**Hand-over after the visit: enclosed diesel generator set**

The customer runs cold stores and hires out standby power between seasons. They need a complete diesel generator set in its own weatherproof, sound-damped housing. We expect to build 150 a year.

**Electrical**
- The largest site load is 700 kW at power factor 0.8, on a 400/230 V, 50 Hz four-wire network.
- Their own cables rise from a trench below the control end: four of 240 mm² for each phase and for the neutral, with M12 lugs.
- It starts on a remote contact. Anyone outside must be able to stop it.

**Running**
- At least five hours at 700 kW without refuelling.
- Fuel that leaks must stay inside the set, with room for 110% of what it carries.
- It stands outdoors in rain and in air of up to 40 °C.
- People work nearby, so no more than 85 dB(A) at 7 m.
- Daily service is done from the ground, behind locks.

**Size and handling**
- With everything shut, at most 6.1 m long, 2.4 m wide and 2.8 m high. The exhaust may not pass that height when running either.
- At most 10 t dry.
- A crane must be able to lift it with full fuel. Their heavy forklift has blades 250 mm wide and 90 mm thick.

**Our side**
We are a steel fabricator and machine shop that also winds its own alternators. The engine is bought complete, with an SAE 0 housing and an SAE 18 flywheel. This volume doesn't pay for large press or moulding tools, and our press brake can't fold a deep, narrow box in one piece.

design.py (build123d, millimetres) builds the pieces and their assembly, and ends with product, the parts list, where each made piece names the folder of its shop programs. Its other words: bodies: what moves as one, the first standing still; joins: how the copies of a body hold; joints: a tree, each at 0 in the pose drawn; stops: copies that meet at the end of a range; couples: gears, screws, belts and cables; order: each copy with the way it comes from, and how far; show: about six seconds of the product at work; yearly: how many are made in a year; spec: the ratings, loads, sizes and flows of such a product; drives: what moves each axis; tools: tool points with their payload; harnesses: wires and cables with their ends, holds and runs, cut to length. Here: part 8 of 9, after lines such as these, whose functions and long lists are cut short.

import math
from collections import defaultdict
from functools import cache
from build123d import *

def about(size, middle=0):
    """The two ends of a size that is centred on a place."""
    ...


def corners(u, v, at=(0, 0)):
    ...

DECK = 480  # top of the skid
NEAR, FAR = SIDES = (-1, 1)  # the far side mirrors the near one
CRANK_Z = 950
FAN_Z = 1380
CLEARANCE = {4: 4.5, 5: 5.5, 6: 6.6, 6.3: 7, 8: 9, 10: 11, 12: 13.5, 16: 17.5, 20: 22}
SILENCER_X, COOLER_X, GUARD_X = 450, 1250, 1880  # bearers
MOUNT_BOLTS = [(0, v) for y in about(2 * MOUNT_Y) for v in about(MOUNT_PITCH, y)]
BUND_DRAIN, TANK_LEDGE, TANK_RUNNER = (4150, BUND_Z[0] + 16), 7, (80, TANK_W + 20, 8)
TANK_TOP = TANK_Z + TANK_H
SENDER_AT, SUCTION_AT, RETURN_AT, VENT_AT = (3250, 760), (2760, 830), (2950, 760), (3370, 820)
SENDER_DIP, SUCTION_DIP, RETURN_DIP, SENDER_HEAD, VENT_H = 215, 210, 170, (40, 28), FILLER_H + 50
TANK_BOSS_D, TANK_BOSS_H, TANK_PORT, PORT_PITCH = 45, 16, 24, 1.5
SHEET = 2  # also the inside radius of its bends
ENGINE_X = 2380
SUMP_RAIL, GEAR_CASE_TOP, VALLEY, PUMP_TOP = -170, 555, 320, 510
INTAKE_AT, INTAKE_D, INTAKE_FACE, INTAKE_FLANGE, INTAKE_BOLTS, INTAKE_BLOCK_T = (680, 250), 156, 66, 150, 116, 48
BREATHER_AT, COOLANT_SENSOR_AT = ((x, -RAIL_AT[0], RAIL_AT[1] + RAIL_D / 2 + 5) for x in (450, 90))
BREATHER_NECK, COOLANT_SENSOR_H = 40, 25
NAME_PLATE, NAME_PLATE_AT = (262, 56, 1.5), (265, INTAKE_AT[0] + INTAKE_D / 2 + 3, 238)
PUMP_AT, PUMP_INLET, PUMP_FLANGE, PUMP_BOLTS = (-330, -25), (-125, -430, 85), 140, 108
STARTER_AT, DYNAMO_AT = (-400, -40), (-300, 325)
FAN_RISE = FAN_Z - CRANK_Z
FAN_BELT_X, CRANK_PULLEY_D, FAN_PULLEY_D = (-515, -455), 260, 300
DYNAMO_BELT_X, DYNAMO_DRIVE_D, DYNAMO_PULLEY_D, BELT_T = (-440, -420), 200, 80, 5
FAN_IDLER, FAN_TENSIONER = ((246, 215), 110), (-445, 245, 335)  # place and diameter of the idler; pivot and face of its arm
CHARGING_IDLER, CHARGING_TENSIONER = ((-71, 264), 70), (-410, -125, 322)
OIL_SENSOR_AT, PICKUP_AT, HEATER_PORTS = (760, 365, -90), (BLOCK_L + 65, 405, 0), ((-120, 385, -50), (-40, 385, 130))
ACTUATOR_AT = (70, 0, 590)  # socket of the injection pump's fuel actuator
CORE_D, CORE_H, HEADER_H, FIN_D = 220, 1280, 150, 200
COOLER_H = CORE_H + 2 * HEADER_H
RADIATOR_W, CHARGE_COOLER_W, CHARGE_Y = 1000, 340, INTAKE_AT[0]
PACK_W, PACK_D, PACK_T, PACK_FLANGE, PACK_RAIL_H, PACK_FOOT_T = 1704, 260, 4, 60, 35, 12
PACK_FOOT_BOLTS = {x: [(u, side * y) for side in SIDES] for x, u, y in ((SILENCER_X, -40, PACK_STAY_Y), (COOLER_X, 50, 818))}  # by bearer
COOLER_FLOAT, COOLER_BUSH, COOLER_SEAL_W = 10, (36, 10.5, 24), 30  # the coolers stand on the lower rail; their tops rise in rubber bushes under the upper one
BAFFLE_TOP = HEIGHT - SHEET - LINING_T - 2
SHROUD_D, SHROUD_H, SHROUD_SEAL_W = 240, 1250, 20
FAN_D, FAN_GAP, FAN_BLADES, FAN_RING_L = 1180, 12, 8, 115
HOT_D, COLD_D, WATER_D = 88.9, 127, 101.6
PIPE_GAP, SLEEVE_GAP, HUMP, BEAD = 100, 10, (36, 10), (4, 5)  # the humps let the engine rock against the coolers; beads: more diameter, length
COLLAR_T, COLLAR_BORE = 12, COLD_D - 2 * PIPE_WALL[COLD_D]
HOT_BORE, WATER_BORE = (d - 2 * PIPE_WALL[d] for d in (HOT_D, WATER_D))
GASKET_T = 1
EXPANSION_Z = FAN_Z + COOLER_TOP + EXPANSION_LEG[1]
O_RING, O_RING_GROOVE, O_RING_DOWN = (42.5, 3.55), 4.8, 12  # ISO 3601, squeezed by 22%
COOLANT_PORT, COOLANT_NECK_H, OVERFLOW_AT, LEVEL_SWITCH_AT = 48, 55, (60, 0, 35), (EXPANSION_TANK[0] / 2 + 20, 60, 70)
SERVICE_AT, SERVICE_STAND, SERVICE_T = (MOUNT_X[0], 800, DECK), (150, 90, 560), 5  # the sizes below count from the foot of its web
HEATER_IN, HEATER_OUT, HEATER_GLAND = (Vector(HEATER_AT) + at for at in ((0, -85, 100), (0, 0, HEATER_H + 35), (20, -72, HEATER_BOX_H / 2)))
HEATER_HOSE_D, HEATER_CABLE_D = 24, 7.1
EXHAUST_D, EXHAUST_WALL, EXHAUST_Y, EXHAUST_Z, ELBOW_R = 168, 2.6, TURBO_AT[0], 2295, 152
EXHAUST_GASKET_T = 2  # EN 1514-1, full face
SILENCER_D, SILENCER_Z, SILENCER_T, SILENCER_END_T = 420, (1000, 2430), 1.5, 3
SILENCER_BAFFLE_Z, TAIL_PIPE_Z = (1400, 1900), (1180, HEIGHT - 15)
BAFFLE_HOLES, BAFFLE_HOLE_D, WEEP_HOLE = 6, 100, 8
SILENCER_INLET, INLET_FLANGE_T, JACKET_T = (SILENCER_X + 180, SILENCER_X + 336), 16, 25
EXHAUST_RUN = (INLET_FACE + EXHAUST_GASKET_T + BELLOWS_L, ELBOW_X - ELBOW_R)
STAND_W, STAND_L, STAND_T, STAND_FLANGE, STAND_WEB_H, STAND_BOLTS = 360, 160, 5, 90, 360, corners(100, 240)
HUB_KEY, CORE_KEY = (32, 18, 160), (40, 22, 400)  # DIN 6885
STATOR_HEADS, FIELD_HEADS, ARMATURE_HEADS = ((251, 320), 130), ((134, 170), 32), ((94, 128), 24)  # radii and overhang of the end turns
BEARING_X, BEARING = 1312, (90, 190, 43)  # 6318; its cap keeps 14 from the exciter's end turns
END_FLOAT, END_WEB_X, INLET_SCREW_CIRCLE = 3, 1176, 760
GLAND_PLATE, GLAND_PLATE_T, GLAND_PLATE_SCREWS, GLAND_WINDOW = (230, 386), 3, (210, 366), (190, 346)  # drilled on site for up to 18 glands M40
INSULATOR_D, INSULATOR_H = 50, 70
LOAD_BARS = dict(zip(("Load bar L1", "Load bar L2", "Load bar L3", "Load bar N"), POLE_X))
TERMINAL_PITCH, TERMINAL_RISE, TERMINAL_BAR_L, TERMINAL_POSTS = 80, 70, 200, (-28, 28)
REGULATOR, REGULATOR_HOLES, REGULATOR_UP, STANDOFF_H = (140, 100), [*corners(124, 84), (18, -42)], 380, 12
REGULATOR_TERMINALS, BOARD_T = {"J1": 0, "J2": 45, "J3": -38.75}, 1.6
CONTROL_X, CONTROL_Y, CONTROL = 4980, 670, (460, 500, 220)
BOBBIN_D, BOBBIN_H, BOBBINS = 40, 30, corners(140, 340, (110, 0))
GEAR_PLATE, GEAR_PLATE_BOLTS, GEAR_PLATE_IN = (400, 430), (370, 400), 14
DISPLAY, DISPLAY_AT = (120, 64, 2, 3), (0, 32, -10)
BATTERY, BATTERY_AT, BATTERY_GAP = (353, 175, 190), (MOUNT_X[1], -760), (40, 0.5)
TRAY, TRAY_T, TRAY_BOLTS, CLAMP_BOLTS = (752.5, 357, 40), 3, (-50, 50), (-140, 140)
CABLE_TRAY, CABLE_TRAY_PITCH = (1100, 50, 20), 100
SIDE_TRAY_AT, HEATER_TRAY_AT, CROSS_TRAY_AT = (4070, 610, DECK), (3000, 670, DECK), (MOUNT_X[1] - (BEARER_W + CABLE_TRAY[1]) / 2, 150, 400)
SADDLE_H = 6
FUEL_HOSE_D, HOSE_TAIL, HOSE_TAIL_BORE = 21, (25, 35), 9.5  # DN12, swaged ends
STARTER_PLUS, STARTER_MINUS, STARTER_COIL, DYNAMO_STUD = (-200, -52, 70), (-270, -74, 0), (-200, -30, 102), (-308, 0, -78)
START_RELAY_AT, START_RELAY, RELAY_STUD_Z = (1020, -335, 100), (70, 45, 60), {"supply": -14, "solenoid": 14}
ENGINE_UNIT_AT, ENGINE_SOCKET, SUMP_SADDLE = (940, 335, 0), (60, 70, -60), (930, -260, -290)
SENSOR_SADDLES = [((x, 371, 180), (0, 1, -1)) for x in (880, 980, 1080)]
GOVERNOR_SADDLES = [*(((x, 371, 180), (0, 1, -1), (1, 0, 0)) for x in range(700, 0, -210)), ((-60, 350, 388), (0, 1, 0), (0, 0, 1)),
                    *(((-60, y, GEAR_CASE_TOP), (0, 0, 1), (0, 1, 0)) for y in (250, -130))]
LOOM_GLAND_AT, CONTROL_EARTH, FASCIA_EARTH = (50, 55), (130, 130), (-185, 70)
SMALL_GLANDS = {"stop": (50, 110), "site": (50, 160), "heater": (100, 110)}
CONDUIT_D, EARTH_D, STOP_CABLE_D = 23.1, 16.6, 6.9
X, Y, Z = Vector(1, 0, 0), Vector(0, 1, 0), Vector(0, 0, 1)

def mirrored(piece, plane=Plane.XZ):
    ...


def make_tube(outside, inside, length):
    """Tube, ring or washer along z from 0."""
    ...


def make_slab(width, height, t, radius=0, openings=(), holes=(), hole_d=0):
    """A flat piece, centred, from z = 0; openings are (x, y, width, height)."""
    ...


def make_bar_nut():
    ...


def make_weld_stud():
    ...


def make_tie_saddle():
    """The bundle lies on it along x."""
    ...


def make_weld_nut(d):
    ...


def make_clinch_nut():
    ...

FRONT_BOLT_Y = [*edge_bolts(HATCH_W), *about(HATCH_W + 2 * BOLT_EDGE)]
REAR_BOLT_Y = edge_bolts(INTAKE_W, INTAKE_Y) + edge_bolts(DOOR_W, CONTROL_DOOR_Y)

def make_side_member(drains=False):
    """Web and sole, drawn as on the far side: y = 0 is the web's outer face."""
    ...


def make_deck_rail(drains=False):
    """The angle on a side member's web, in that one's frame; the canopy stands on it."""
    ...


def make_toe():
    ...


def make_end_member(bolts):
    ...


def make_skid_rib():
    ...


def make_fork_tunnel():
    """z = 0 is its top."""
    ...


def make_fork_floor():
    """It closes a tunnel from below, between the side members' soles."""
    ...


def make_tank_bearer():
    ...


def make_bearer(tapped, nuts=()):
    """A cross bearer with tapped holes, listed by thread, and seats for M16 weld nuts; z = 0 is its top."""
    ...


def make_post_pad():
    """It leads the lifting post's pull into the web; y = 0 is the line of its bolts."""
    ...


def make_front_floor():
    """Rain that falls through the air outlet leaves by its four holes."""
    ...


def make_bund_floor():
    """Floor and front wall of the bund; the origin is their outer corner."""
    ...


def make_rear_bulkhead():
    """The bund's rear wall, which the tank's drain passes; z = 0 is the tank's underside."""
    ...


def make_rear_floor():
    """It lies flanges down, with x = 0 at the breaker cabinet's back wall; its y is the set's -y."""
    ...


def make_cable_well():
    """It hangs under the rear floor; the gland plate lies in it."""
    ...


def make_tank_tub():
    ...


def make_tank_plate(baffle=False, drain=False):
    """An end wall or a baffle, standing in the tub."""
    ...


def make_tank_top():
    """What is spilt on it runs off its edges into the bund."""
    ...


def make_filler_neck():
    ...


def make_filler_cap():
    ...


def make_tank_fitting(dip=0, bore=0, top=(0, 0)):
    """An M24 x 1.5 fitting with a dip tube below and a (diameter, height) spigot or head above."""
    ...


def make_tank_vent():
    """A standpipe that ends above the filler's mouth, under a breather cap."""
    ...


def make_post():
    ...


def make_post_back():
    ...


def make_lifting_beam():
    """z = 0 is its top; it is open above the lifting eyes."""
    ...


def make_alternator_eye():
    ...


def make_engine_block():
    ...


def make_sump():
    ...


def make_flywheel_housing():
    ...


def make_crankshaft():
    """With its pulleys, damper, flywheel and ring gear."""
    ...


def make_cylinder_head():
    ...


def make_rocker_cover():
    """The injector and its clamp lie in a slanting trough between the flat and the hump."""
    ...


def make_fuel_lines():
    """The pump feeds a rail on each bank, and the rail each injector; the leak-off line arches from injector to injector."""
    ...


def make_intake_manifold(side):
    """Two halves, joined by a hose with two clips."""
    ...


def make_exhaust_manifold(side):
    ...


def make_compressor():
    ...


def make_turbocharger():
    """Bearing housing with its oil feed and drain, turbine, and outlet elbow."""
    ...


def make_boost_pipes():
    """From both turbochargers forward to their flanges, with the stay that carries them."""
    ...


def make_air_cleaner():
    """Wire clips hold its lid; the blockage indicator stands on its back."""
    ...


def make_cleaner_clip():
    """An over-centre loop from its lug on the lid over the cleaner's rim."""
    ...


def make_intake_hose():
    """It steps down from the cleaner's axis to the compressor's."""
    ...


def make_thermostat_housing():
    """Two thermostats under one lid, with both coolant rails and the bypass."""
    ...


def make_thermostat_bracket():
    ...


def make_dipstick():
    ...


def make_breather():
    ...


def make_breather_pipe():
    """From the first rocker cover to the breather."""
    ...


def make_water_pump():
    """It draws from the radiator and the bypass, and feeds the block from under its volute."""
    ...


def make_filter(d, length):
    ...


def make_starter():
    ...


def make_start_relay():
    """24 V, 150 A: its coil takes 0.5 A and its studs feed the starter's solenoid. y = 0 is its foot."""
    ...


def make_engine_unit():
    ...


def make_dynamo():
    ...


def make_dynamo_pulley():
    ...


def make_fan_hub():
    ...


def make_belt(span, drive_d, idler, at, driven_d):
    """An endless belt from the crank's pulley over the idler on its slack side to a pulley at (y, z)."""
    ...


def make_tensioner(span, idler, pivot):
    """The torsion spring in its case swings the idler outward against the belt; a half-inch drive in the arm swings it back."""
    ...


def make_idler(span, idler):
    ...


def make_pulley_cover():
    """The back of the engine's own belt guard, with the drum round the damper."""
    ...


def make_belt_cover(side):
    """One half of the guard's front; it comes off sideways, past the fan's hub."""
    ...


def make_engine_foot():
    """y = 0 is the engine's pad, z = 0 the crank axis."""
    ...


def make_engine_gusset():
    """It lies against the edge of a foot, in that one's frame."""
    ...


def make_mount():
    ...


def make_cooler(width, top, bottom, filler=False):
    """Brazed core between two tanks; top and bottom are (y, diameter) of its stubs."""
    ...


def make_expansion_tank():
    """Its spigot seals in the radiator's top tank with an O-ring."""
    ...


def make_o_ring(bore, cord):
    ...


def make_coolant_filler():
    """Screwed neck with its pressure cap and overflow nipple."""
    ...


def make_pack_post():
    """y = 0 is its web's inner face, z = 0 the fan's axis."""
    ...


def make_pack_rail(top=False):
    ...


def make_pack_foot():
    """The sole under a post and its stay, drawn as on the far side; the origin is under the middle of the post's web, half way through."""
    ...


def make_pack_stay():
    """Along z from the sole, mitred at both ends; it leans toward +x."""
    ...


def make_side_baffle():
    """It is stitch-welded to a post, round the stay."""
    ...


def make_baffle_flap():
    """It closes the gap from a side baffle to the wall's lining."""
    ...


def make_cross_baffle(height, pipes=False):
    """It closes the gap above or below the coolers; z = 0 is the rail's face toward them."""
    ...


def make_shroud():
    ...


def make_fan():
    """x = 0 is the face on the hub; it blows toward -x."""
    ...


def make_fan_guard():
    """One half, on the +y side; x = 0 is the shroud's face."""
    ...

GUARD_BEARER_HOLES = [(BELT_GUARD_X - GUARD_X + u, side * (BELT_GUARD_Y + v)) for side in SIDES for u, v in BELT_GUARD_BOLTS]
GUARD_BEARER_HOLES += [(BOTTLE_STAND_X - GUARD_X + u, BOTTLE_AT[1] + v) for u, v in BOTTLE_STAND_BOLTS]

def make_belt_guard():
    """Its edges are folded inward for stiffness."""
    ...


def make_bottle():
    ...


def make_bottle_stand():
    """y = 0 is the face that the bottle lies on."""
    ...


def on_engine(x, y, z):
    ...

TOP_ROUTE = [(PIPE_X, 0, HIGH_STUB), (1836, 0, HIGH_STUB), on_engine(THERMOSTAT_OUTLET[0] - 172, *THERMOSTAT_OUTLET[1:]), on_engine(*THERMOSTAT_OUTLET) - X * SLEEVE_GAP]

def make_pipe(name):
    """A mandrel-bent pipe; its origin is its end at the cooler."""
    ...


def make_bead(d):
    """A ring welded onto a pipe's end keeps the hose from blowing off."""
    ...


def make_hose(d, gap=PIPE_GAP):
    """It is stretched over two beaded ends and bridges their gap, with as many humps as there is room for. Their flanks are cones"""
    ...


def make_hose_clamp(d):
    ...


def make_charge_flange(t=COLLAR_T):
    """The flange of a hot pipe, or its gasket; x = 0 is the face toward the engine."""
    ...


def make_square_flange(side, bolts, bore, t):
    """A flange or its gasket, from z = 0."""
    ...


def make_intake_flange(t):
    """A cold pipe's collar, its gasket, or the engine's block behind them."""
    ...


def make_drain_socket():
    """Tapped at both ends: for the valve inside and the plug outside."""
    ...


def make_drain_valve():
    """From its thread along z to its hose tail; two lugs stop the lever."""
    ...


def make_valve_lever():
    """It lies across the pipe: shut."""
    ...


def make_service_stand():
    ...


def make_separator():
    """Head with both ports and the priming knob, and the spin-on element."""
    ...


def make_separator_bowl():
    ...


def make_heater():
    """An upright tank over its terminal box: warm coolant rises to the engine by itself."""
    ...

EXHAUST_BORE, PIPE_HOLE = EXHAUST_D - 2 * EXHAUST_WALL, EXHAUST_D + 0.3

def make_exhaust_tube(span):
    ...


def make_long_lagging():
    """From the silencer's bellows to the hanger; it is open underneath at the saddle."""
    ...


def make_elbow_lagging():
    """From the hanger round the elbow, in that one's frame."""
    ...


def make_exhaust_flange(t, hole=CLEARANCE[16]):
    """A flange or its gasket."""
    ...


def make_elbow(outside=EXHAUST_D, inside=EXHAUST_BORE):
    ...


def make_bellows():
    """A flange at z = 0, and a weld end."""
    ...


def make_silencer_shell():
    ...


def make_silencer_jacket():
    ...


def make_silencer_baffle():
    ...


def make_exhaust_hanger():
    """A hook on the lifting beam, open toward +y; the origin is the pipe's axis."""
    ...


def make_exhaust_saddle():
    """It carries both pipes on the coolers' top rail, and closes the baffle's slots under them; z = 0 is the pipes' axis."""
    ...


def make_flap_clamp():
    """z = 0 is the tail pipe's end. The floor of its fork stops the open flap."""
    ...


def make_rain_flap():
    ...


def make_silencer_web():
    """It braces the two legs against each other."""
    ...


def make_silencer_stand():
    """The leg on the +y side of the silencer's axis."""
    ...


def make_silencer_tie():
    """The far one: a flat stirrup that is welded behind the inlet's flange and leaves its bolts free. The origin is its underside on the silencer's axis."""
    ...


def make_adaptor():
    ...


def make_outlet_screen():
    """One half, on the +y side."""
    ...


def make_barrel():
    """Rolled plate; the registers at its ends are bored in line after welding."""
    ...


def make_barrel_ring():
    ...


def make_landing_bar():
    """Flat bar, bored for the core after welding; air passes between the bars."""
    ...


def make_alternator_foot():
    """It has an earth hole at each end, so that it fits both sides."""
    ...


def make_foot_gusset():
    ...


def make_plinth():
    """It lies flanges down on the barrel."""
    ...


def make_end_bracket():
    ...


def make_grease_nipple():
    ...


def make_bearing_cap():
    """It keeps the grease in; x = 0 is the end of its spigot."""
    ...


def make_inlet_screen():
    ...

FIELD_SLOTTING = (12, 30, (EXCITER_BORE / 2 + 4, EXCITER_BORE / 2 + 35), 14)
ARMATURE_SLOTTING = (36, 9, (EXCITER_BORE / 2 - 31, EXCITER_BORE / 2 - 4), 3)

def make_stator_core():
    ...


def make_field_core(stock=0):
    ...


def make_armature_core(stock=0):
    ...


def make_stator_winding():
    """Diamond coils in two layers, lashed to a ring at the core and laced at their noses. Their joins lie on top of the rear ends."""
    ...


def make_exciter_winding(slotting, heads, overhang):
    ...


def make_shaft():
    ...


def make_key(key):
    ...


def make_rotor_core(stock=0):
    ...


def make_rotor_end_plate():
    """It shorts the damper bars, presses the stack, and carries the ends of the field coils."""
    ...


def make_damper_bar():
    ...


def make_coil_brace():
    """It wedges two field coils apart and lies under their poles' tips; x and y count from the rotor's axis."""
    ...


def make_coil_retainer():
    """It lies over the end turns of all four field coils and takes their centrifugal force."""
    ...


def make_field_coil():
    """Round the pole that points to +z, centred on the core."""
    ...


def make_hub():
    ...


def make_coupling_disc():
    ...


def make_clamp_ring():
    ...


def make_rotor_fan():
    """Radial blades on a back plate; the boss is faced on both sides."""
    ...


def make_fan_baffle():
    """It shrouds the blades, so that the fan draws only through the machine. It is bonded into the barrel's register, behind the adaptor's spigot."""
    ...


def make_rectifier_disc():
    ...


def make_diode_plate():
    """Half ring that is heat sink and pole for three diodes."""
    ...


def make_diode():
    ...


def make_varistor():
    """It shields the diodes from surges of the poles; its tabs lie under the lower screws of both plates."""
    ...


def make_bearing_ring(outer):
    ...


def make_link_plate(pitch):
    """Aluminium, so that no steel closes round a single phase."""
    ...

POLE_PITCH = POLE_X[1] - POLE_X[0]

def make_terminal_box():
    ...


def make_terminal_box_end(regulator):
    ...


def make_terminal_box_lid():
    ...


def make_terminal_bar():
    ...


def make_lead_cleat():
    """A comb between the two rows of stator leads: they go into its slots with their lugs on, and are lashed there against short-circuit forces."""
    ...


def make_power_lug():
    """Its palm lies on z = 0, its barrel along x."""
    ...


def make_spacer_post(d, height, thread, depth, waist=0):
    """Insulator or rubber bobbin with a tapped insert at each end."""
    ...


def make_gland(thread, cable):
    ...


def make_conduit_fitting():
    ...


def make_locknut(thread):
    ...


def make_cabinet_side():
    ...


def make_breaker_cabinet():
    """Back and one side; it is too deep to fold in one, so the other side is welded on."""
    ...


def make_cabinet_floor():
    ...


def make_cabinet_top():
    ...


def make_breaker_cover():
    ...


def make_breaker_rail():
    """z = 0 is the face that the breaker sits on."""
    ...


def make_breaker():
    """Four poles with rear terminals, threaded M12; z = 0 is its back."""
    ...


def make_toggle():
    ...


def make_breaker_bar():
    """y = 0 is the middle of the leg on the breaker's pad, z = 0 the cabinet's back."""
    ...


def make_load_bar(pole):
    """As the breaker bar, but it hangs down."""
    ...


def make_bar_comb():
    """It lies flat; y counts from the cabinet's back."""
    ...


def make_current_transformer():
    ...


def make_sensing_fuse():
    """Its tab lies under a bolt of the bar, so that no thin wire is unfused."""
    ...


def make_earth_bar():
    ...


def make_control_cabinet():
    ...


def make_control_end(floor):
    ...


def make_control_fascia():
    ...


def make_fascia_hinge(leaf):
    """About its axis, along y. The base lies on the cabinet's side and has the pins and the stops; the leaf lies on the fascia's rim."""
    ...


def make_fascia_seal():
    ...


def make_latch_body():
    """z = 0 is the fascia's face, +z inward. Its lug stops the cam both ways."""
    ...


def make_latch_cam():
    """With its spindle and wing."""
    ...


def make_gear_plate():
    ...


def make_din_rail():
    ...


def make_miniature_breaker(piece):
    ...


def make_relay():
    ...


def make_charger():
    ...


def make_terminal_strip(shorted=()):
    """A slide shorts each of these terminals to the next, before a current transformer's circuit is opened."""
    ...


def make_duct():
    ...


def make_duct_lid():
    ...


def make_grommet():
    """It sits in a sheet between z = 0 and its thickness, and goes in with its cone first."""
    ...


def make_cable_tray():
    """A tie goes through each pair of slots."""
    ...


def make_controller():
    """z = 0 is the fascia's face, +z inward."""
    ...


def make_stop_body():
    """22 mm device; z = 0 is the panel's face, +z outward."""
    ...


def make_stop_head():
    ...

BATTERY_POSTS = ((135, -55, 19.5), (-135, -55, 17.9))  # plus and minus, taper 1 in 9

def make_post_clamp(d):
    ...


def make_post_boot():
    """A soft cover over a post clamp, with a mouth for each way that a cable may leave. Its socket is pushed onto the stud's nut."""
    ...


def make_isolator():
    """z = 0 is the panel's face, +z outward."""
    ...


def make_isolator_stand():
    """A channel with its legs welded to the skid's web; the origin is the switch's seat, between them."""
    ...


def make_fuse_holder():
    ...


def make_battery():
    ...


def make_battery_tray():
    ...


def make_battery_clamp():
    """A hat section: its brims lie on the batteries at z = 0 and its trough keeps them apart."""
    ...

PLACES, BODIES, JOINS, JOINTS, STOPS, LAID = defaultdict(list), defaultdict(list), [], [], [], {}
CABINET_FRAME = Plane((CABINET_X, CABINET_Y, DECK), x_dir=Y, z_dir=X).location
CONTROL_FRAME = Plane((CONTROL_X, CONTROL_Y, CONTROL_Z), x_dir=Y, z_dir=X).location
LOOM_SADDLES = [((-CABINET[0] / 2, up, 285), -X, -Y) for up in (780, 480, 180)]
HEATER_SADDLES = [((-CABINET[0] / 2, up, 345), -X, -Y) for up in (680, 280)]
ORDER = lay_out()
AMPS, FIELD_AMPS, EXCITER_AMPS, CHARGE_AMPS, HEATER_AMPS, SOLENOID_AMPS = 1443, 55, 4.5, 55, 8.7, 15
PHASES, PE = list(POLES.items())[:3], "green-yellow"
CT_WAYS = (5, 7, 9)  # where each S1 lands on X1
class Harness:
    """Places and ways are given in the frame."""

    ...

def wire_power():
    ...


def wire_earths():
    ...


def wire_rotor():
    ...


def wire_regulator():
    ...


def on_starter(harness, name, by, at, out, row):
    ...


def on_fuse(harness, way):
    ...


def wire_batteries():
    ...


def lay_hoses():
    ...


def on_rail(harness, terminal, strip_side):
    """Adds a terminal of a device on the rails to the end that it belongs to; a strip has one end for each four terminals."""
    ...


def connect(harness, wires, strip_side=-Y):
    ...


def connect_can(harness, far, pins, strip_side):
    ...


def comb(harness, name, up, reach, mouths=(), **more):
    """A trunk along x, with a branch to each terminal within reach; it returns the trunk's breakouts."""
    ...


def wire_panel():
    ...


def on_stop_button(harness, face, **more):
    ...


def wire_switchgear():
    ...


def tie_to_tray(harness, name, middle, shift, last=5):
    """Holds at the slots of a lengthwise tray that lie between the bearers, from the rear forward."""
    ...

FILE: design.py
def wire_engine():
    loom, conduit = Harness("Engine loom", "controls", CONTROL_FRAME), "conduit 17"
    connect(loom, [("BAT+", "4 mm2 flex red", 9, "fuse.1", "X2.1"), ("0V", "4 mm2 flex black", 9, "minus.1", "X2.3"),
                   ("CRANK", "1.5 mm2 flex orange", 0.5, "X2.10", "relay.1"), ("0V", "1.5 mm2 flex black", 0.5, "relay.2", "minus.1"),
                   ("+24V", "1.5 mm2 flex red", 6, "X2.7", "unit.1"), ("0V", "1.5 mm2 flex black", 6, "X2.4", "unit.2"), ("RUN", "1.5 mm2 flex orange", 0.1, "X2.9", "unit.3"),
                   ("LEVEL", "1 mm2 flex white", 0.02, "sender.1", "X2.11"), ("LEVEL-RETURN", "1 mm2 flex white", 0.02, "sender.2", "X2.12")])
    connect_can(loom, "unit", "45", -Y)
    gland = loom.gland("gland", "Loom gland", (-CONTROL[0] / 2, *LOOM_GLAND_AT), -X)
    loom.run(comb(loom, "strip", LOOM_GLAND_AT[0], 90)[0], gland)
    loom.frame = Plane(CABINET_FRAME)
    down = [loom.saddle(f"wall {k}", saddle, CONDUIT_D) for k, saddle in enumerate(LOOM_SADDLES)]
    loom.frame, lift = Plane.XY, Z * (SHEET + CONDUIT_D / 2)
    side = tie_to_tray(loom, "side", SIDE_TRAY_AT, lift)
    cross = [loom.hold(f"cross {k}", Vector(CROSS_TRAY_AT) + Z * (SHEET + 6.5) + Y * u, Y, tie="Cable tray-2") for k, u in enumerate(range(200, -401, -CABLE_TRAY_PITCH))]
    fork = loom.hold("fork", Vector(SIDE_TRAY_AT) + lift + (-CABLE_TRAY[0] / 2 - 10, 0, 0), X)
    round_cabinet = [(x, y, DECK + 20) for x, y in ((4930, 430), (4790, 425), (4715, 470), (4705, 560), (4640, SIDE_TRAY_AT[1]))]
    loom.run(gland, *down, (5015, 438, DECK + 65), *round_cabinet, *side, fork, cover=conduit)
    loom.run(fork, (3420, 560, 760), loom.end("unit", "Engine control unit-1", "Deutsch 6", on_engine(*ENGINE_UNIT_AT) + ENGINE_SOCKET, Y, X), cover="conduit 12")
    loom.run(fork, (3380, 620, 450), (3290, 690, 440), loom.end("sender", "Level sender-1", "Superseal 2", (*SENDER_AT, TANK_TOP + TANK_BOSS_H + 40), Z, X), cover="conduit 7")
    tie = loom.hold("sump", on_engine(*SUMP_SADDLE) - Y * (SADDLE_H + 6.5), Z, tie="Oil sump-1")
    loom.run(fork, *cross, (3400, -360, 480), tie, loom.hold("starter", on_engine(880, -480, -130), Z - Y), cover="conduit 10")
    loom.run("starter", on_starter(loom, "minus", "ring M12", STARTER_MINUS, X, -Y))
    loom.run("starter", on_engine(850, -530, 0), loom.hold("solenoid", on_engine(830, -470, 80), Y), cover="sleeve")
    loom.run("solenoid", loom.end("relay", "Start relay-1", "Superseal 2", on_engine(*START_RELAY_AT) + (-START_RELAY[0] / 2, -20, 10), -X, Z))
    loom.run("solenoid", on_fuse(loom, -1))


def wire_governor():
    """From the engine's control unit over the gear case to the fuel actuator and to the coolant's sensor and level switch."""
    loom = Harness("Governor loom", "batteries", Pos(ENGINE_X, 0, CRANK_Z))
    *ties, last = (loom.hold(f"t{k}", Vector(at) + Vector(out).normalized() * (SADDLE_H + 6.5), along, tie="Engine block-1") for k, (at, out, along) in enumerate(GOVERNOR_SADDLES))
    forks = [loom.hold(f"fork {k}", (GOVERNOR_SADDLES[-1][0][0], y, GEAR_CASE_TOP + 12), Y) for k, y in enumerate((190, 90), 1)]
    loom.run(loom.end("unit", "Engine control unit-1", "Deutsch 6", Vector(ENGINE_UNIT_AT) + (0, *ENGINE_SOCKET[1:]), Y, X, keyed="key C"), (900, 490, 70), (800, 400, 140),
             *ties, *forks, cover="conduit 10")
    loom.run(forks[1], loom.end("actuator", "Engine block-1", "Deutsch 2", ACTUATOR_AT, -X, Y), cover="conduit 7")
    loom.run(forks[1], last, (0, -240, 700), (50, -300, 870), loom.end("sensor", "Thermostat housing-1", "Superseal 2", Vector(COOLANT_SENSOR_AT) + Z * COOLANT_SENSOR_H, Z, X), cover="conduit 7")
    loom.frame, (start, high, low, _), beside = Plane.XY, map(Vector, TOP_ROUTE), Y * (WATER_D / 2 + 5)
    along_pipe = [loom.hold(f"pipe {k}", (a + b) / 2 + beside, b - a, by="tape", on="Top coolant pipe-1") for k, (a, b) in enumerate(((low, high), (high, start)), 1)]
    loom.run(forks[0], *along_pipe, loom.end("level", "Expansion tank-1", "Superseal 2", Vector(COOLER_X, 0, EXPANSION_Z) + LEVEL_SWITCH_AT, X, Y), cover="conduit 7")
    for k, (net, end, size, amps) in enumerate((("FUEL", "actuator", 1, 4), ("COOLANT", "sensor", 0.75, 0.01), ("COOLANT-LEVEL", "level", 0.75, 0.01))):
        loom.wire(net, f"{size} mm2 flex white", amps, f"unit.{2 * k + 1}", f"{end}.1")
        loom.wire(f"{net}-RETURN", f"{size} mm2 flex brown", amps, f"unit.{2 * k + 2}", f"{end}.2")


def wire_sensors():
    loom = Harness("Sensor loom", "engine", Pos(ENGINE_X, 0, CRANK_Z))
    ties = [loom.hold(f"t{k}", Vector(at) + Vector(out).normalized() * (SADDLE_H + 5), X, tie="Engine block-1") for k, (at, out) in enumerate(SENSOR_SADDLES)]
    x, y, z = ENGINE_SOCKET
    fork = loom.hold("fork", Vector(ENGINE_UNIT_AT) + (-x - 60, y + 50, z + 90), Z)
    loom.run(loom.end("unit", "Engine control unit-1", "Deutsch 6", Vector(ENGINE_UNIT_AT) + (-x, y, z), Y, X, keyed="key B"), fork, cover="conduit 7")
    loom.run(fork, loom.end("oil", "Engine block-1", "Superseal 3", OIL_SENSOR_AT, Y, X), cover="conduit 7")
    loom.run(fork, *ties, loom.end("speed", "Flywheel housing-1", "Superseal 2", PICKUP_AT, Y, X), cover="conduit 7")
    for pin, (net, colour, far) in enumerate((("+5V", "red", "oil.1"), ("OIL", "white", "oil.2"), ("OIL-RETURN", "black", "oil.3"), ("SPEED+", "yellow", "speed.1"), ("SPEED-", "green", "speed.2")), 1):
        loom.wire(net, f"0.75 mm2 flex {colour}", 0.02, f"unit.{pin}", far)

def wire_heater():
    """It runs beside the engine's loom, outside that one's conduit."""
    cable, beside = Harness("Heater cable", "controls", CONTROL_FRAME), (CONDUIT_D + HEATER_CABLE_D) / 2 + 1
    cores = [[net, str(pin), str(k), colour, amps] for k, (net, pin, colour, amps) in enumerate((("HEATER-L", 18, "brown", HEATER_AMPS), ("PE", 19, PE, 0), ("SITE-N", 20, "blue", HEATER_AMPS)), 1)]
    strip, *_ = [on_rail(cable, f"X1.{core[1]}", -Y).split(".")[0] for core in cores]
    gland = cable.gland("gland", "Small gland", (-CONTROL[0] / 2, *SMALL_GLANDS["heater"]), -X)
    cable.run(strip, (110, 50, 85), (40, *SMALL_GLANDS["heater"]), gland)
    cable.frame = Plane(CABINET_FRAME)
    down = [cable.saddle(f"wall {k}", saddle, HEATER_CABLE_D) for k, saddle in enumerate(HEATER_SADDLES)]
    cable.frame, lift, floor = Plane.XY, Z * (SHEET + HEATER_CABLE_D / 2), DECK + 15
    cable.run(gland, *down, (5070, 425, DECK + 90), (4980, 395, floor + 5), (4790, 385, floor), (4675, 450, floor), (4672, 550, floor), (4625, 594, floor),
              *tie_to_tray(cable, "side", SIDE_TRAY_AT, lift - Y * beside), (3680, 610, DECK + 40), (3590, 665, DECK + 25), *tie_to_tray(cable, "front", HEATER_TRAY_AT, lift, 3),
              cable.end("heater", "Coolant heater-1", "lead", Vector(SERVICE_AT) + HEATER_GLAND, -Y))
    cable.cables.append({"kind": "3x1.5 cable", "d": HEATER_CABLE_D, "from": strip, "to": "heater", "cores": cores})


def wire_outside_stop():
    cable = Harness("Stop cable", "controls", CONTROL_FRAME)
    (strip, _), _ = (on_rail(cable, f"X2.{pin}", -Y).split(".") for pin in (17, 18))
    cable.run(strip, (-70, 45, 80), cable.gland("gland", "Small gland", (-CONTROL[0] / 2, *SMALL_GLANDS["stop"]), -X), on_stop_button(cable, PLACES["Stop button body"][-1], after="@canopy"))
    cable.cables.append({"kind": "2x1.5 cable", "d": STOP_CABLE_D, "from": strip, "to": "stop", "cores": [["STOP1", "17", "1", "brown", 0.1], ["STOP2", "18", "2", "black", 0.1]]})


FREE_LENGTHS = {  # from each end or hold to the next, run by run
    "Stator lead L1a": [166, 24], "Link L1a": [142, 405, 82], "Stator lead L1b": [166, 24], "Link L1b": [142, 405, 82], "Stator lead L2a": [141, 93],
    "Link L2a": [229, 509, 82], "Stator lead L2b": [144, 93], "Link L2b": [229, 509, 82], "Stator lead L3a": [141, 168], "Link L3a": [312, 640, 82],
    "Stator lead L3b": [144, 168], "Link L3b": [312, 640, 82], "Stator lead Na": [166, 240], "Link Na": [395, 775, 82], "Stator lead Nb": [166, 240],
    "Link Nb": [395, 775, 82], "Star point link": [178, 280, 225], "Alternator earth": [215, 215], "Skid earth": [490], "Reverse diode lead U": [18],
    "Reverse diode lead V": [18], "Reverse diode lead W": [18], "Forward diode lead U": [18], "Forward diode lead V": [18], "Forward diode lead W": [18],
    "Pole link 1": [135, 135], "Pole link 2": [145, 145], "Pole link 3": [135, 135], "Pole lead 1": [57, 145], "Pole lead 2": [68, 150],
    "Excitation leads": [235, 100, 435, 47, 75, 70, 75], "Sensing leads": [115, 120, 175, 140, 190, 305], "Inner series link": [101], "Outer series link": [101],
    "Plus link": [280], "Minus link": [280], "Isolator cable": [190], "Starter cable": [560, 305], "Starter return": [520],
    "Charging lead": [250, 435, 117, 117, 117, 117, 265], "Fuse lead": [245], "Fuel suction hose": [660], "Fuel feed hose": [470], "Fuel return hose": [750],
    "Heater inlet hose": [405], "Heater outlet hose": [465], "Coolant drain hose": [520, 575], "Oil drain hose": [830], "Overflow hose": [685, 225, 340, 545],
    "Canopy earth": [175],
    "Panel wiring": [20, 25, 25, 25, 25, 50, 25, 25, 25, 25, 25, 45, 85, 67, 85, 70, 85, 80, 70, 64, 85, 70, 80, 70, 80, 67, 67, 80, 65, 66, 70, 25, 25, 25, 50, 25, 75,
                     70, 85, 85, 70, 70, 70, 66, 70, 54, 285, 108, 285, 81, 145, 50, 47, 90, 85, 90, 110, 75, 95, 135],
    "Switchgear loom": [80, 69, 75, 140, 120, 330, 172, 172, 172, 120, 51, 48, 48, 48, 225, 210, 210, 210, 305, 235, 240, 240, 270],
    "Engine loom": [25, 25, 44, 43, 44, 42, 125, 495, 310, 310, 925, 100, 310, 100, 100, 268, 505, 360, 295, 101, 101, 101, 101, 101, 101, 400, 290, 105, 265, 195, 215],
    "Sensor loom": [135, 175, 200, 101, 101, 265], "Heater cable": [465, 430, 415, 1160, 103, 310, 103, 103, 415, 103, 103, 103, 103, 103, 103, 103, 410],
    "Stop cable": [260, 515], "Start relay lead": [150], "Solenoid lead": [140], "Governor loom": [445, 220, 220, 220, 310, 310, 62, 103, 155, 230, 510, 645, 290, 355],
}
for wire_up in (wire_power, wire_earths, wire_rotor, wire_regulator, wire_batteries, lay_hoses, wire_panel, wire_switchgear, wire_engine, wire_governor, wire_sensors,
                wire_heater, wire_outside_stop):
    wire_up()


# ================================================================ assembly
def each(piece, shape):
    return [place * shape for place in PLACES[piece]]


if __name__ == "__main__":
    assembly = Compound(children=[
        *each("Far side member", make_side_member(drains=True)),  # Far side member
        *each("Fork tunnel", make_fork_tunnel()),  # Fork tunnel
        *each("Fork tunnel floor", make_fork_floor()),  # Fork tunnel floor
        *each("Near side member", mirrored(make_side_member())),  # Near side member
        *each("Near deck rail", mirrored(make_deck_rail())),  # Near deck rail
        *each("Post pad", make_post_pad()),  # Post pad
        *each("Skid rib", make_skid_rib()),  # Skid rib
        *each("Skid toe", make_toe()),  # Skid toe
        *each("Far deck rail", make_deck_rail(drains=True)),  # Far deck rail
        *each("Tank bearer", make_tank_bearer()),  # Tank bearer
        *each("Tank tub", make_tank_tub()),  # Tank tub
        *each("Tank front end", make_tank_plate()),  # Tank front end
        *each("Tank rear end", make_tank_plate(drain=True)),  # Tank rear end
        *each("Tank baffle", make_tank_plate(baffle=True)),  # Tank baffle
        *each("Tank top", make_tank_top()),  # Tank top
        *each("Filler neck", make_filler_neck()),  # Filler neck
        *each("Tank boss", make_tube(TANK_BOSS_D, TANK_PORT, TANK_BOSS_H)),  # Tank boss
        *each("Front floor", make_front_floor()),  # Front floor
        *each("Tank runner", make_slab(*TANK_RUNNER)),  # Tank runner
        *each("Bund floor", make_bund_floor()),  # Bund floor
        *each("Cable well", make_cable_well()),  # Cable well
        *each("Rear bulkhead", make_rear_bulkhead()),  # Rear bulkhead
        *each("Front end member", make_end_member(FRONT_BOLT_Y)),  # Front end member
        *each("Rear end member", make_end_member([-y for y in REAR_BOLT_Y])),  # Rear end member
        *each("Mount bearer", make_bearer({12: MOUNT_BOLTS})),  # Mount bearer
        *each("Silencer bearer", make_bearer({12: [(u, y + v) for y in about(2 * EXHAUST_Y) for u, v in STAND_BOLTS]}, PACK_FOOT_BOLTS[SILENCER_X])),  # Silencer bearer
        *each("Cooler bearer", make_bearer({}, PACK_FOOT_BOLTS[COOLER_X])),  # Cooler bearer
        *each("Guard bearer", make_bearer({8: GUARD_BEARER_HOLES})),  # Guard bearer
        *each("Battery bearer", make_bearer({12: MOUNT_BOLTS, 10: [(0, BATTERY_AT[1] + y) for y in TRAY_BOLTS + CLAMP_BOLTS]})),  # Battery bearer
        *each("Rear floor", make_rear_floor()),  # Rear floor
        *each("Weld nut", make_weld_nut(10)),  # Weld nut
        *each("Large weld nut", make_weld_nut(16)),  # Large weld nut
        *each("Cable tray", make_cable_tray()),  # Cable tray
        *each("Isolator stand", make_isolator_stand()),  # Isolator stand
        *each("Service stand", make_service_stand()),  # Service stand
        *each("Drain socket", make_drain_socket()),  # Drain socket
        *each("Tie saddle", make_tie_saddle()),  # Tie saddle
        *each("Level sender", make_tank_fitting(SENDER_DIP, top=SENDER_HEAD)),  # Level sender
        *each("Suction tube", make_tank_fitting(SUCTION_DIP, HOSE_TAIL_BORE, HOSE_TAIL)),  # Suction tube
        *each("Return tube", make_tank_fitting(RETURN_DIP, HOSE_TAIL_BORE, HOSE_TAIL)),  # Return tube
        *each("Tank vent", make_tank_vent()),  # Tank vent
        *each("Drain plug", make_tank_fitting()),  # Drain plug
        *each("Filler cap", make_filler_cap()),  # Filler cap
        *each("Vibration mount", make_mount()),  # Vibration mount
        *each("Drain valve", make_drain_valve()),  # Drain valve
        *each("Drain valve lever", make_valve_lever()),  # Drain valve lever
        *each("Water separator", make_separator()),  # Water separator
        *each("Separator bowl", make_separator_bowl()),  # Separator bowl
        *each("Coolant heater", make_heater()),  # Coolant heater
        *each("Barrel", make_barrel()),  # Barrel
        *each("Barrel ring", make_barrel_ring()),  # Barrel ring
        *each("Landing bar", make_landing_bar()),  # Landing bar
        *each("Foot gusset", make_foot_gusset()),  # Foot gusset
        *each("Alternator foot", make_alternator_foot()),  # Alternator foot
        *each("Alternator eye", make_alternator_eye()),  # Alternator eye
        *each("Terminal plinth", make_plinth()),  # Terminal plinth
        *each("Stator core", make_stator_core()),  # Stator core
        *each("Stator winding", make_stator_winding()),  # Stator winding
        *each("Fan baffle", make_fan_baffle()),  # Fan baffle
        *each("Rotor shaft", make_shaft()),  # Rotor shaft
        *each("Core key", make_key(CORE_KEY)),  # Core key
        *each("Rotor core", make_rotor_core()),  # Rotor core
        *each("Damper bar", make_damper_bar()),  # Damper bar
        *each("Rotor end plate", make_rotor_end_plate()),  # Rotor end plate
        *each("Field coil", make_field_coil()),  # Field coil
        *each("Coil brace", make_coil_brace()),  # Coil brace
        *each("Coil retaining ring", make_coil_retainer()),  # Coil retaining ring
        *each("Rectifier disc", make_rectifier_disc()),  # Rectifier disc
        *each("Diode plate", make_diode_plate()),  # Diode plate
        *each("Varistor", make_varistor()),  # Varistor
        *each("Reverse diode", make_diode()),  # Reverse diode
        *each("Forward diode", make_diode()),  # Forward diode
        *each("Exciter rotor core", make_armature_core()),  # Exciter rotor core
        *each("Exciter rotor winding", make_exciter_winding(ARMATURE_SLOTTING, *ARMATURE_HEADS)),  # Exciter rotor winding
        *each("Bearing cap", make_bearing_cap()),  # Bearing cap
        *each("Bearing inner ring", make_bearing_ring(outer=False)),  # Bearing inner ring
        *each("Bearing outer ring", make_bearing_ring(outer=True)),  # Bearing outer ring
        *each("Hub key", make_key(HUB_KEY)),  # Hub key
        *each("Coupling hub", make_hub()),  # Coupling hub
        *each("Rotor fan", make_rotor_fan()),  # Rotor fan
        *each("Coupling disc", make_coupling_disc()),  # Coupling disc
        *each("Clamp ring", make_clamp_ring()),  # Clamp ring
        *each("End bracket", make_end_bracket()),  # End bracket
        *each("Exciter stator core", make_field_core()),  # Exciter stator core
        *each("Exciter field winding", make_exciter_winding(FIELD_SLOTTING, *FIELD_HEADS)),  # Exciter field winding
        *each("Wave washer", make_tube(BEARING[1] - 0.4, BEARING[1] - 20, END_FLOAT)),  # Wave washer
        *each("Grease nipple", make_grease_nipple()),  # Grease nipple
        *each("Inlet screen", make_inlet_screen()),  # Inlet screen
        *each("Adaptor", make_adaptor()),  # Adaptor
        *each("Terminal box", make_terminal_box()),  # Terminal box
        *each("Terminal box front", make_terminal_box_end(regulator=True)),  # Terminal box front
        *each("Terminal box rear", make_terminal_box_end(regulator=False)),  # Terminal box rear
        *each("Standoff", make_tube(7.1, 4, STANDOFF_H)),  # Standoff
        *each("Regulator board", make_slab(*REGULATOR, BOARD_T, holes=REGULATOR_HOLES, hole_d=4.3)),  # Regulator board
        *each("Terminal gland plate", make_link_plate(TERMINAL_RISE)),  # Terminal gland plate
        *each("Conduit fitting", make_conduit_fitting()),  # Conduit fitting
        *each("Insulator", make_spacer_post(INSULATOR_D, INSULATOR_H, 10, 20, waist=6)),  # Insulator
        *each("Terminal bar", make_terminal_bar()),  # Terminal bar
        *each("Sensing fuse", make_sensing_fuse()),  # Sensing fuse
        *each("Lead cleat", make_lead_cleat()),  # Lead cleat
        *each("Power lug", make_power_lug()),  # Power lug
        *each("Bar nut", make_bar_nut()),  # Bar nut
        *each("Engine block", make_engine_block()),  # Engine block
        *each("Oil sump", make_sump()),  # Oil sump
        *each("Flywheel housing", make_flywheel_housing()),  # Flywheel housing
        *each("Thermostat housing", make_thermostat_housing()),  # Thermostat housing
        *each("Thermostat bracket", make_thermostat_bracket()),  # Thermostat bracket
        *each("Water pump", make_water_pump()),  # Water pump
        *each("Boost pipes", make_boost_pipes()),  # Boost pipes
        *each("Pulley cover", make_pulley_cover()),  # Pulley cover
        *each("Injector line", make_fuel_lines()),  # Injector line
        *each("Cylinder head", make_cylinder_head()),  # Cylinder head
        *each("Rocker cover", make_rocker_cover()),  # Rocker cover
        *each("Near intake manifold", make_intake_manifold(NEAR)),  # Near intake manifold
        *each("Near exhaust manifold", make_exhaust_manifold(NEAR)),  # Near exhaust manifold
        *each("Near turbocharger", mirrored(make_turbocharger())),  # Near turbocharger
        *each("Near compressor", mirrored(make_compressor())),  # Near compressor
        *each("Intake block", make_intake_flange(INTAKE_BLOCK_T)),  # Intake block
        *each("Air cleaner", make_air_cleaner()),  # Air cleaner
        *each("Intake hose", make_intake_hose()),  # Intake hose
        *each("Cleaner clip", make_cleaner_clip()),  # Cleaner clip
        *each("Far intake manifold", make_intake_manifold(FAR)),  # Far intake manifold
        *each("Far exhaust manifold", make_exhaust_manifold(FAR)),  # Far exhaust manifold
        *each("Far turbocharger", make_turbocharger()),  # Far turbocharger
        *each("Far compressor", make_compressor()),  # Far compressor
        *each("Oil filter", make_filter(118, 220)),  # Oil filter
        *each("Breather", make_breather()),  # Breather
        *each("Breather pipe", make_breather_pipe()),  # Breather pipe
        *each("Dipstick", make_dipstick()),  # Dipstick
        *each("Name plate", make_slab(*NAME_PLATE, 4)),  # Name plate
        *each("Fuel filter", make_filter(108, 230)),  # Fuel filter
        *each("Starter", make_starter()),  # Starter
        *each("Start relay", make_start_relay()),  # Start relay
        *each("Engine control unit", make_engine_unit()),  # Engine control unit
        *each("Charging alternator", make_dynamo()),  # Charging alternator
        *each("Charging pulley", make_dynamo_pulley()),  # Charging pulley
        *each("Crankshaft", make_crankshaft()),  # Crankshaft
        *each("Fan hub", make_fan_hub()),  # Fan hub
        *each("Fan belt tensioner", make_tensioner(FAN_BELT_X, FAN_IDLER, FAN_TENSIONER)),  # Fan belt tensioner
        *each("Fan idler", make_idler(FAN_BELT_X, FAN_IDLER)),  # Fan idler
        *each("Charging belt tensioner", make_tensioner(DYNAMO_BELT_X, CHARGING_IDLER, CHARGING_TENSIONER)),  # Charging belt tensioner
        *each("Charging idler", make_idler(DYNAMO_BELT_X, CHARGING_IDLER)),  # Charging idler
        *each("Fan belt", make_belt(FAN_BELT_X, CRANK_PULLEY_D, FAN_IDLER, (0, FAN_RISE), FAN_PULLEY_D)),  # Fan belt
        *each("Charging belt", make_belt(DYNAMO_BELT_X, DYNAMO_DRIVE_D, CHARGING_IDLER, DYNAMO_AT, DYNAMO_PULLEY_D)),  # Charging belt
        *each("Near belt cover", make_belt_cover(NEAR)),  # Near belt cover
        *each("Far belt cover", make_belt_cover(FAR)),  # Far belt cover
        *each("Engine foot", make_engine_foot()),  # Engine foot
        *each("Engine foot gusset", make_engine_gusset()),  # Engine foot gusset
        *each("Fuse holder", make_fuse_holder()),  # Fuse holder
        *each("Cooling fan", make_fan()),  # Cooling fan
        *each("Outlet screen", make_outlet_screen()),  # Outlet screen
        *each("Near hot charge pipe", mirrored(make_pipe("hot"))),  # Near hot charge pipe
        *each("Hot pipe bead", make_bead(HOT_D)),  # Hot pipe bead
        *each("Cold pipe bead", make_bead(COLD_D)),  # Cold pipe bead
        *each("Top pipe bead", make_bead(WATER_D)),  # Top pipe bead
        *each("Bottom pipe bead", make_bead(WATER_D)),  # Bottom pipe bead
        *each("Charge pipe flange", make_charge_flange()),  # Charge pipe flange
        *each("Hot pipe gasket", make_charge_flange(GASKET_T)),  # Hot pipe gasket
        *each("Hot charge hose", make_hose(HOT_D)),  # Hot charge hose
        *each("Hot charge hose clip", make_hose_clamp(HOT_D)),  # Hot charge hose clip
        *each("Far hot charge pipe", make_pipe("hot")),  # Far hot charge pipe
        *each("Coolant hose", make_hose(WATER_D)),  # Coolant hose
        *each("Thermostat hose", make_hose(WATER_D, SLEEVE_GAP)),  # Thermostat hose
        *each("Coolant hose clip", make_hose_clamp(WATER_D)),  # Coolant hose clip
        *each("Top coolant pipe", make_pipe("top")),  # Top coolant pipe
        *each("Bottom coolant pipe", make_pipe("bottom")),  # Bottom coolant pipe
        *each("Pump flange", make_square_flange(PUMP_FLANGE, PUMP_BOLTS, WATER_BORE, COLLAR_T)),  # Pump flange
        *each("Pump gasket", make_square_flange(PUMP_FLANGE, PUMP_BOLTS, WATER_BORE, GASKET_T)),  # Pump gasket
        *each("Fan guard", make_fan_guard()),  # Fan guard
        *each("Cold charge pipe", make_pipe("cold")),  # Cold charge pipe
        *each("Charge pipe collar", make_intake_flange(COLLAR_T)),  # Charge pipe collar
        *each("Belt guard", make_belt_guard()),  # Belt guard
        *each("Cold pipe gasket", make_intake_flange(GASKET_T)),  # Cold pipe gasket
        *each("Cold charge hose", make_hose(COLD_D)),  # Cold charge hose
        *each("Cold charge hose clip", make_hose_clamp(COLD_D)),  # Cold charge hose clip
        *each("Pack rail", make_pack_rail()),  # Pack rail
        *each("Pack post", make_pack_post()),  # Pack post
        *each("Pack foot", make_pack_foot()),  # Pack foot
        *each("Pack stay", make_pack_stay()),  # Pack stay
        *each("Pack top rail", make_pack_rail(top=True)),  # Pack top rail
        *each("Cooler bush", make_tube(*COOLER_BUSH)),  # Cooler bush
        *each("Cooler top seal", make_slab(COOLER_SEAL_W, 2 * CHARGE_Y + CHARGE_COOLER_W, COOLER_FLOAT)),  # Cooler top seal
        *each("Spigot O-ring", make_o_ring(*O_RING)),  # Spigot O-ring
        *each("Baffle flap", make_baffle_flap()),  # Baffle flap
        *each("Exhaust saddle", make_exhaust_saddle()),  # Exhaust saddle
        *each("Radiator", make_cooler(RADIATOR_W, (0, WATER_D), (PUMP_INLET[1], WATER_D), filler=True)),  # Radiator
        *each("Charge air cooler", make_cooler(CHARGE_COOLER_W, (0, HOT_D), (0, COLD_D))),  # Charge air cooler
        *each("Expansion tank", make_expansion_tank()),  # Expansion tank
        *each("Coolant filler", make_coolant_filler()),  # Coolant filler
        *each("Shroud seal", make_slab((PACK_D - FIN_D) / 2, 2 * CHARGE_Y + CHARGE_COOLER_W, SHROUD_SEAL_W)),  # Shroud seal
        *each("Fan shroud", make_shroud()),  # Fan shroud
        *each("Fan ring", make_tube(FAN_D + 2 * (FAN_GAP + SHEET), FAN_D + 2 * FAN_GAP, FAN_RING_L)),  # Fan ring
        *each("Clinch nut", make_clinch_nut()),  # Clinch nut
        *each("Side baffle", make_side_baffle()),  # Side baffle
        *each("Bottom baffle", make_cross_baffle(FAN_Z - COOLER_H / 2 - DECK - PACK_FOOT_T - 2)),  # Bottom baffle
        *each("Bottle stand", make_bottle_stand()),  # Bottle stand
        *each("Overflow bottle", make_bottle()),  # Overflow bottle
        *each("Silencer shell", make_silencer_shell()),  # Silencer shell
        *each("Silencer baffle", make_silencer_baffle()),  # Silencer baffle
        *each("Tail pipe", make_exhaust_tube(TAIL_PIPE_Z)),  # Tail pipe
        *each("Silencer top", make_tube(SILENCER_D + 6, PIPE_HOLE, SILENCER_END_T)),  # Silencer top
        *each("Silencer bottom", make_tube(SILENCER_D + 6, WEEP_HOLE, SILENCER_END_T)),  # Silencer bottom
        *each("Silencer stand", make_silencer_stand()),  # Silencer stand
        *each("Silencer web", make_silencer_web()),  # Silencer web
        *each("Near silencer tie", mirrored(make_silencer_tie())),  # Near silencer tie
        *each("Far silencer tie", make_silencer_tie()),  # Far silencer tie
        *each("Silencer inlet", make_exhaust_tube(SILENCER_INLET)),  # Silencer inlet
        *each("Exhaust flange", make_exhaust_flange(INLET_FLANGE_T, 16)),  # Exhaust flange
        *each("Silencer jacket", make_silencer_jacket()),  # Silencer jacket
        *each("Exhaust gasket", make_exhaust_flange(EXHAUST_GASKET_T)),  # Exhaust gasket
        *each("Exhaust pipe", make_exhaust_tube(EXHAUST_RUN)),  # Exhaust pipe
        *each("Exhaust elbow", make_elbow()),  # Exhaust elbow
        *each("Exhaust bellows", make_bellows()),  # Exhaust bellows
        *each("Short exhaust lagging", make_elbow_lagging()),  # Short exhaust lagging
        *each("Exhaust lagging", make_long_lagging()),  # Exhaust lagging
        *each("Exhaust hanger", make_exhaust_hanger()),  # Exhaust hanger
        *each("Rain flap clamp", make_flap_clamp()),  # Rain flap clamp
        *each("Rain flap", make_rain_flap()),  # Rain flap
        *each("Top baffle", make_cross_baffle(BAFFLE_TOP - FAN_Z - COOLER_H / 2, pipes=True)),  # Top baffle
        *each("Breaker cabinet", make_breaker_cabinet()),  # Breaker cabinet
        *each("Breaker cabinet side", make_cabinet_side()),  # Breaker cabinet side
        *each("Breaker cabinet floor", make_cabinet_floor()),  # Breaker cabinet floor
        *each("Breaker cabinet top", make_cabinet_top()),  # Breaker cabinet top
        *each("Breaker rail", make_breaker_rail()),  # Breaker rail
        *each("Breaker gland plate", make_link_plate(POLE_PITCH)),  # Breaker gland plate
        *each("Earth gland", make_gland(32, EARTH_D)),  # Earth gland
        *each("Locknut M32", make_locknut(32)),  # Locknut M32
        *each("Grommet", make_grommet()),  # Grommet
        *each("Earth bar", make_earth_bar()),  # Earth bar
        *each("Breaker", make_breaker()),  # Breaker
        *each("Breaker toggle", make_toggle()),  # Breaker toggle
        *each("Breaker bar", make_breaker_bar()),  # Breaker bar
        *each("Load bar L1", make_load_bar(LOAD_BARS["Load bar L1"])),  # Load bar L1
        *each("Load bar L2", make_load_bar(LOAD_BARS["Load bar L2"])),  # Load bar L2
        *each("Load bar L3", make_load_bar(LOAD_BARS["Load bar L3"])),  # Load bar L3
        *each("Load bar N", make_load_bar(LOAD_BARS["Load bar N"])),  # Load bar N
        *each("Bar comb", make_bar_comb()),  # Bar comb
        *each("Current transformer", make_current_transformer()),  # Current transformer
        *each("Rubber bobbin", make_spacer_post(BOBBIN_D, BOBBIN_H, 8, 12)),  # Rubber bobbin
        *each("Control cabinet", make_control_cabinet()),  # Control cabinet
        *each("Control cabinet floor", make_control_end(floor=True)),  # Control cabinet floor
        *each("Control cabinet top", make_control_end(floor=False)),  # Control cabinet top
        *each("Gear plate", make_gear_plate()),  # Gear plate
        *each("DIN rail", make_din_rail()),  # DIN rail
        *each("Terminal strip", make_terminal_strip()),  # Terminal strip
        *each("Test terminal strip", make_terminal_strip(CT_WAYS)),  # Test terminal strip
        *each("Relay", make_relay()),  # Relay
        *each("Miniature breaker", make_miniature_breaker("Miniature breaker")),  # Miniature breaker
        *each("Sensing breaker", make_miniature_breaker("Sensing breaker")),  # Sensing breaker
        *each("Battery charger", make_charger()),  # Battery charger
        *each("Wiring duct", make_duct()),  # Wiring duct
        *each("Plate spacer", make_tube(16, 8.4, GEAR_PLATE_IN - SHEET)),  # Plate spacer
        *each("Loom gland", make_gland(32, CONDUIT_D)),  # Loom gland
        *each("Small gland", make_gland(20, HEATER_CABLE_D)),  # Small gland
        *each("Locknut M20", make_locknut(20)),  # Locknut M20
        *each("Earth stud", make_weld_stud()),  # Earth stud
        *each("Gland plate", make_slab(*GLAND_PLATE, GLAND_PLATE_T, 6, holes=corners(*GLAND_PLATE_SCREWS), hole_d=CLEARANCE[5])),  # Gland plate

        *each("Duct lid", make_duct_lid()),  # Duct lid
        *each("Control fascia", make_control_fascia()),  # Control fascia
        *each("Fascia hinge base", make_fascia_hinge(leaf=False)),  # Fascia hinge base
        *each("Fascia hinge leaf", make_fascia_hinge(leaf=True)),  # Fascia hinge leaf
        *each("Fascia seal", make_fascia_seal()),  # Fascia seal
        *each("Fascia latch body", make_latch_body()),  # Fascia latch body
        *each("Fascia latch cam", make_latch_cam()),  # Fascia latch cam
        *each("Fascia latch nut", make_locknut(22)),  # Fascia latch nut
        *each("Controller", make_controller()),  # Controller
        *each("Controller display", make_slab(*DISPLAY)),  # Controller display
        *each("Stop button body", make_stop_body()),  # Stop button body
        *each("Stop button head", make_stop_head()),  # Stop button head
        *each("Stop button nut", make_locknut(22)),  # Stop button nut
        *each("Terminal box lid", make_terminal_box_lid()),  # Terminal box lid
        *each("Breaker cover", make_breaker_cover()),  # Breaker cover
        *each("Battery tray", make_battery_tray()),  # Battery tray
        *each("Battery", make_battery()),  # Battery
        *each("Battery clamp", make_battery_clamp()),  # Battery clamp
        *each("Battery isolator", make_isolator()),  # Battery isolator
        *each("Plus post clamp", make_post_clamp(BATTERY_POSTS[0][2])),  # Plus post clamp
        *each("Minus post clamp", make_post_clamp(BATTERY_POSTS[1][2])),  # Minus post clamp
        *each("Plus post boot", make_post_boot()),  # Plus post boot
        *each("Minus post boot", make_post_boot()),  # Minus post boot
        *each("Lifting beam", make_lifting_beam()),  # Lifting beam
        *each("Lifting post", make_post()),  # Lifting post
        *each("Post back", make_post_back()),  # Post back
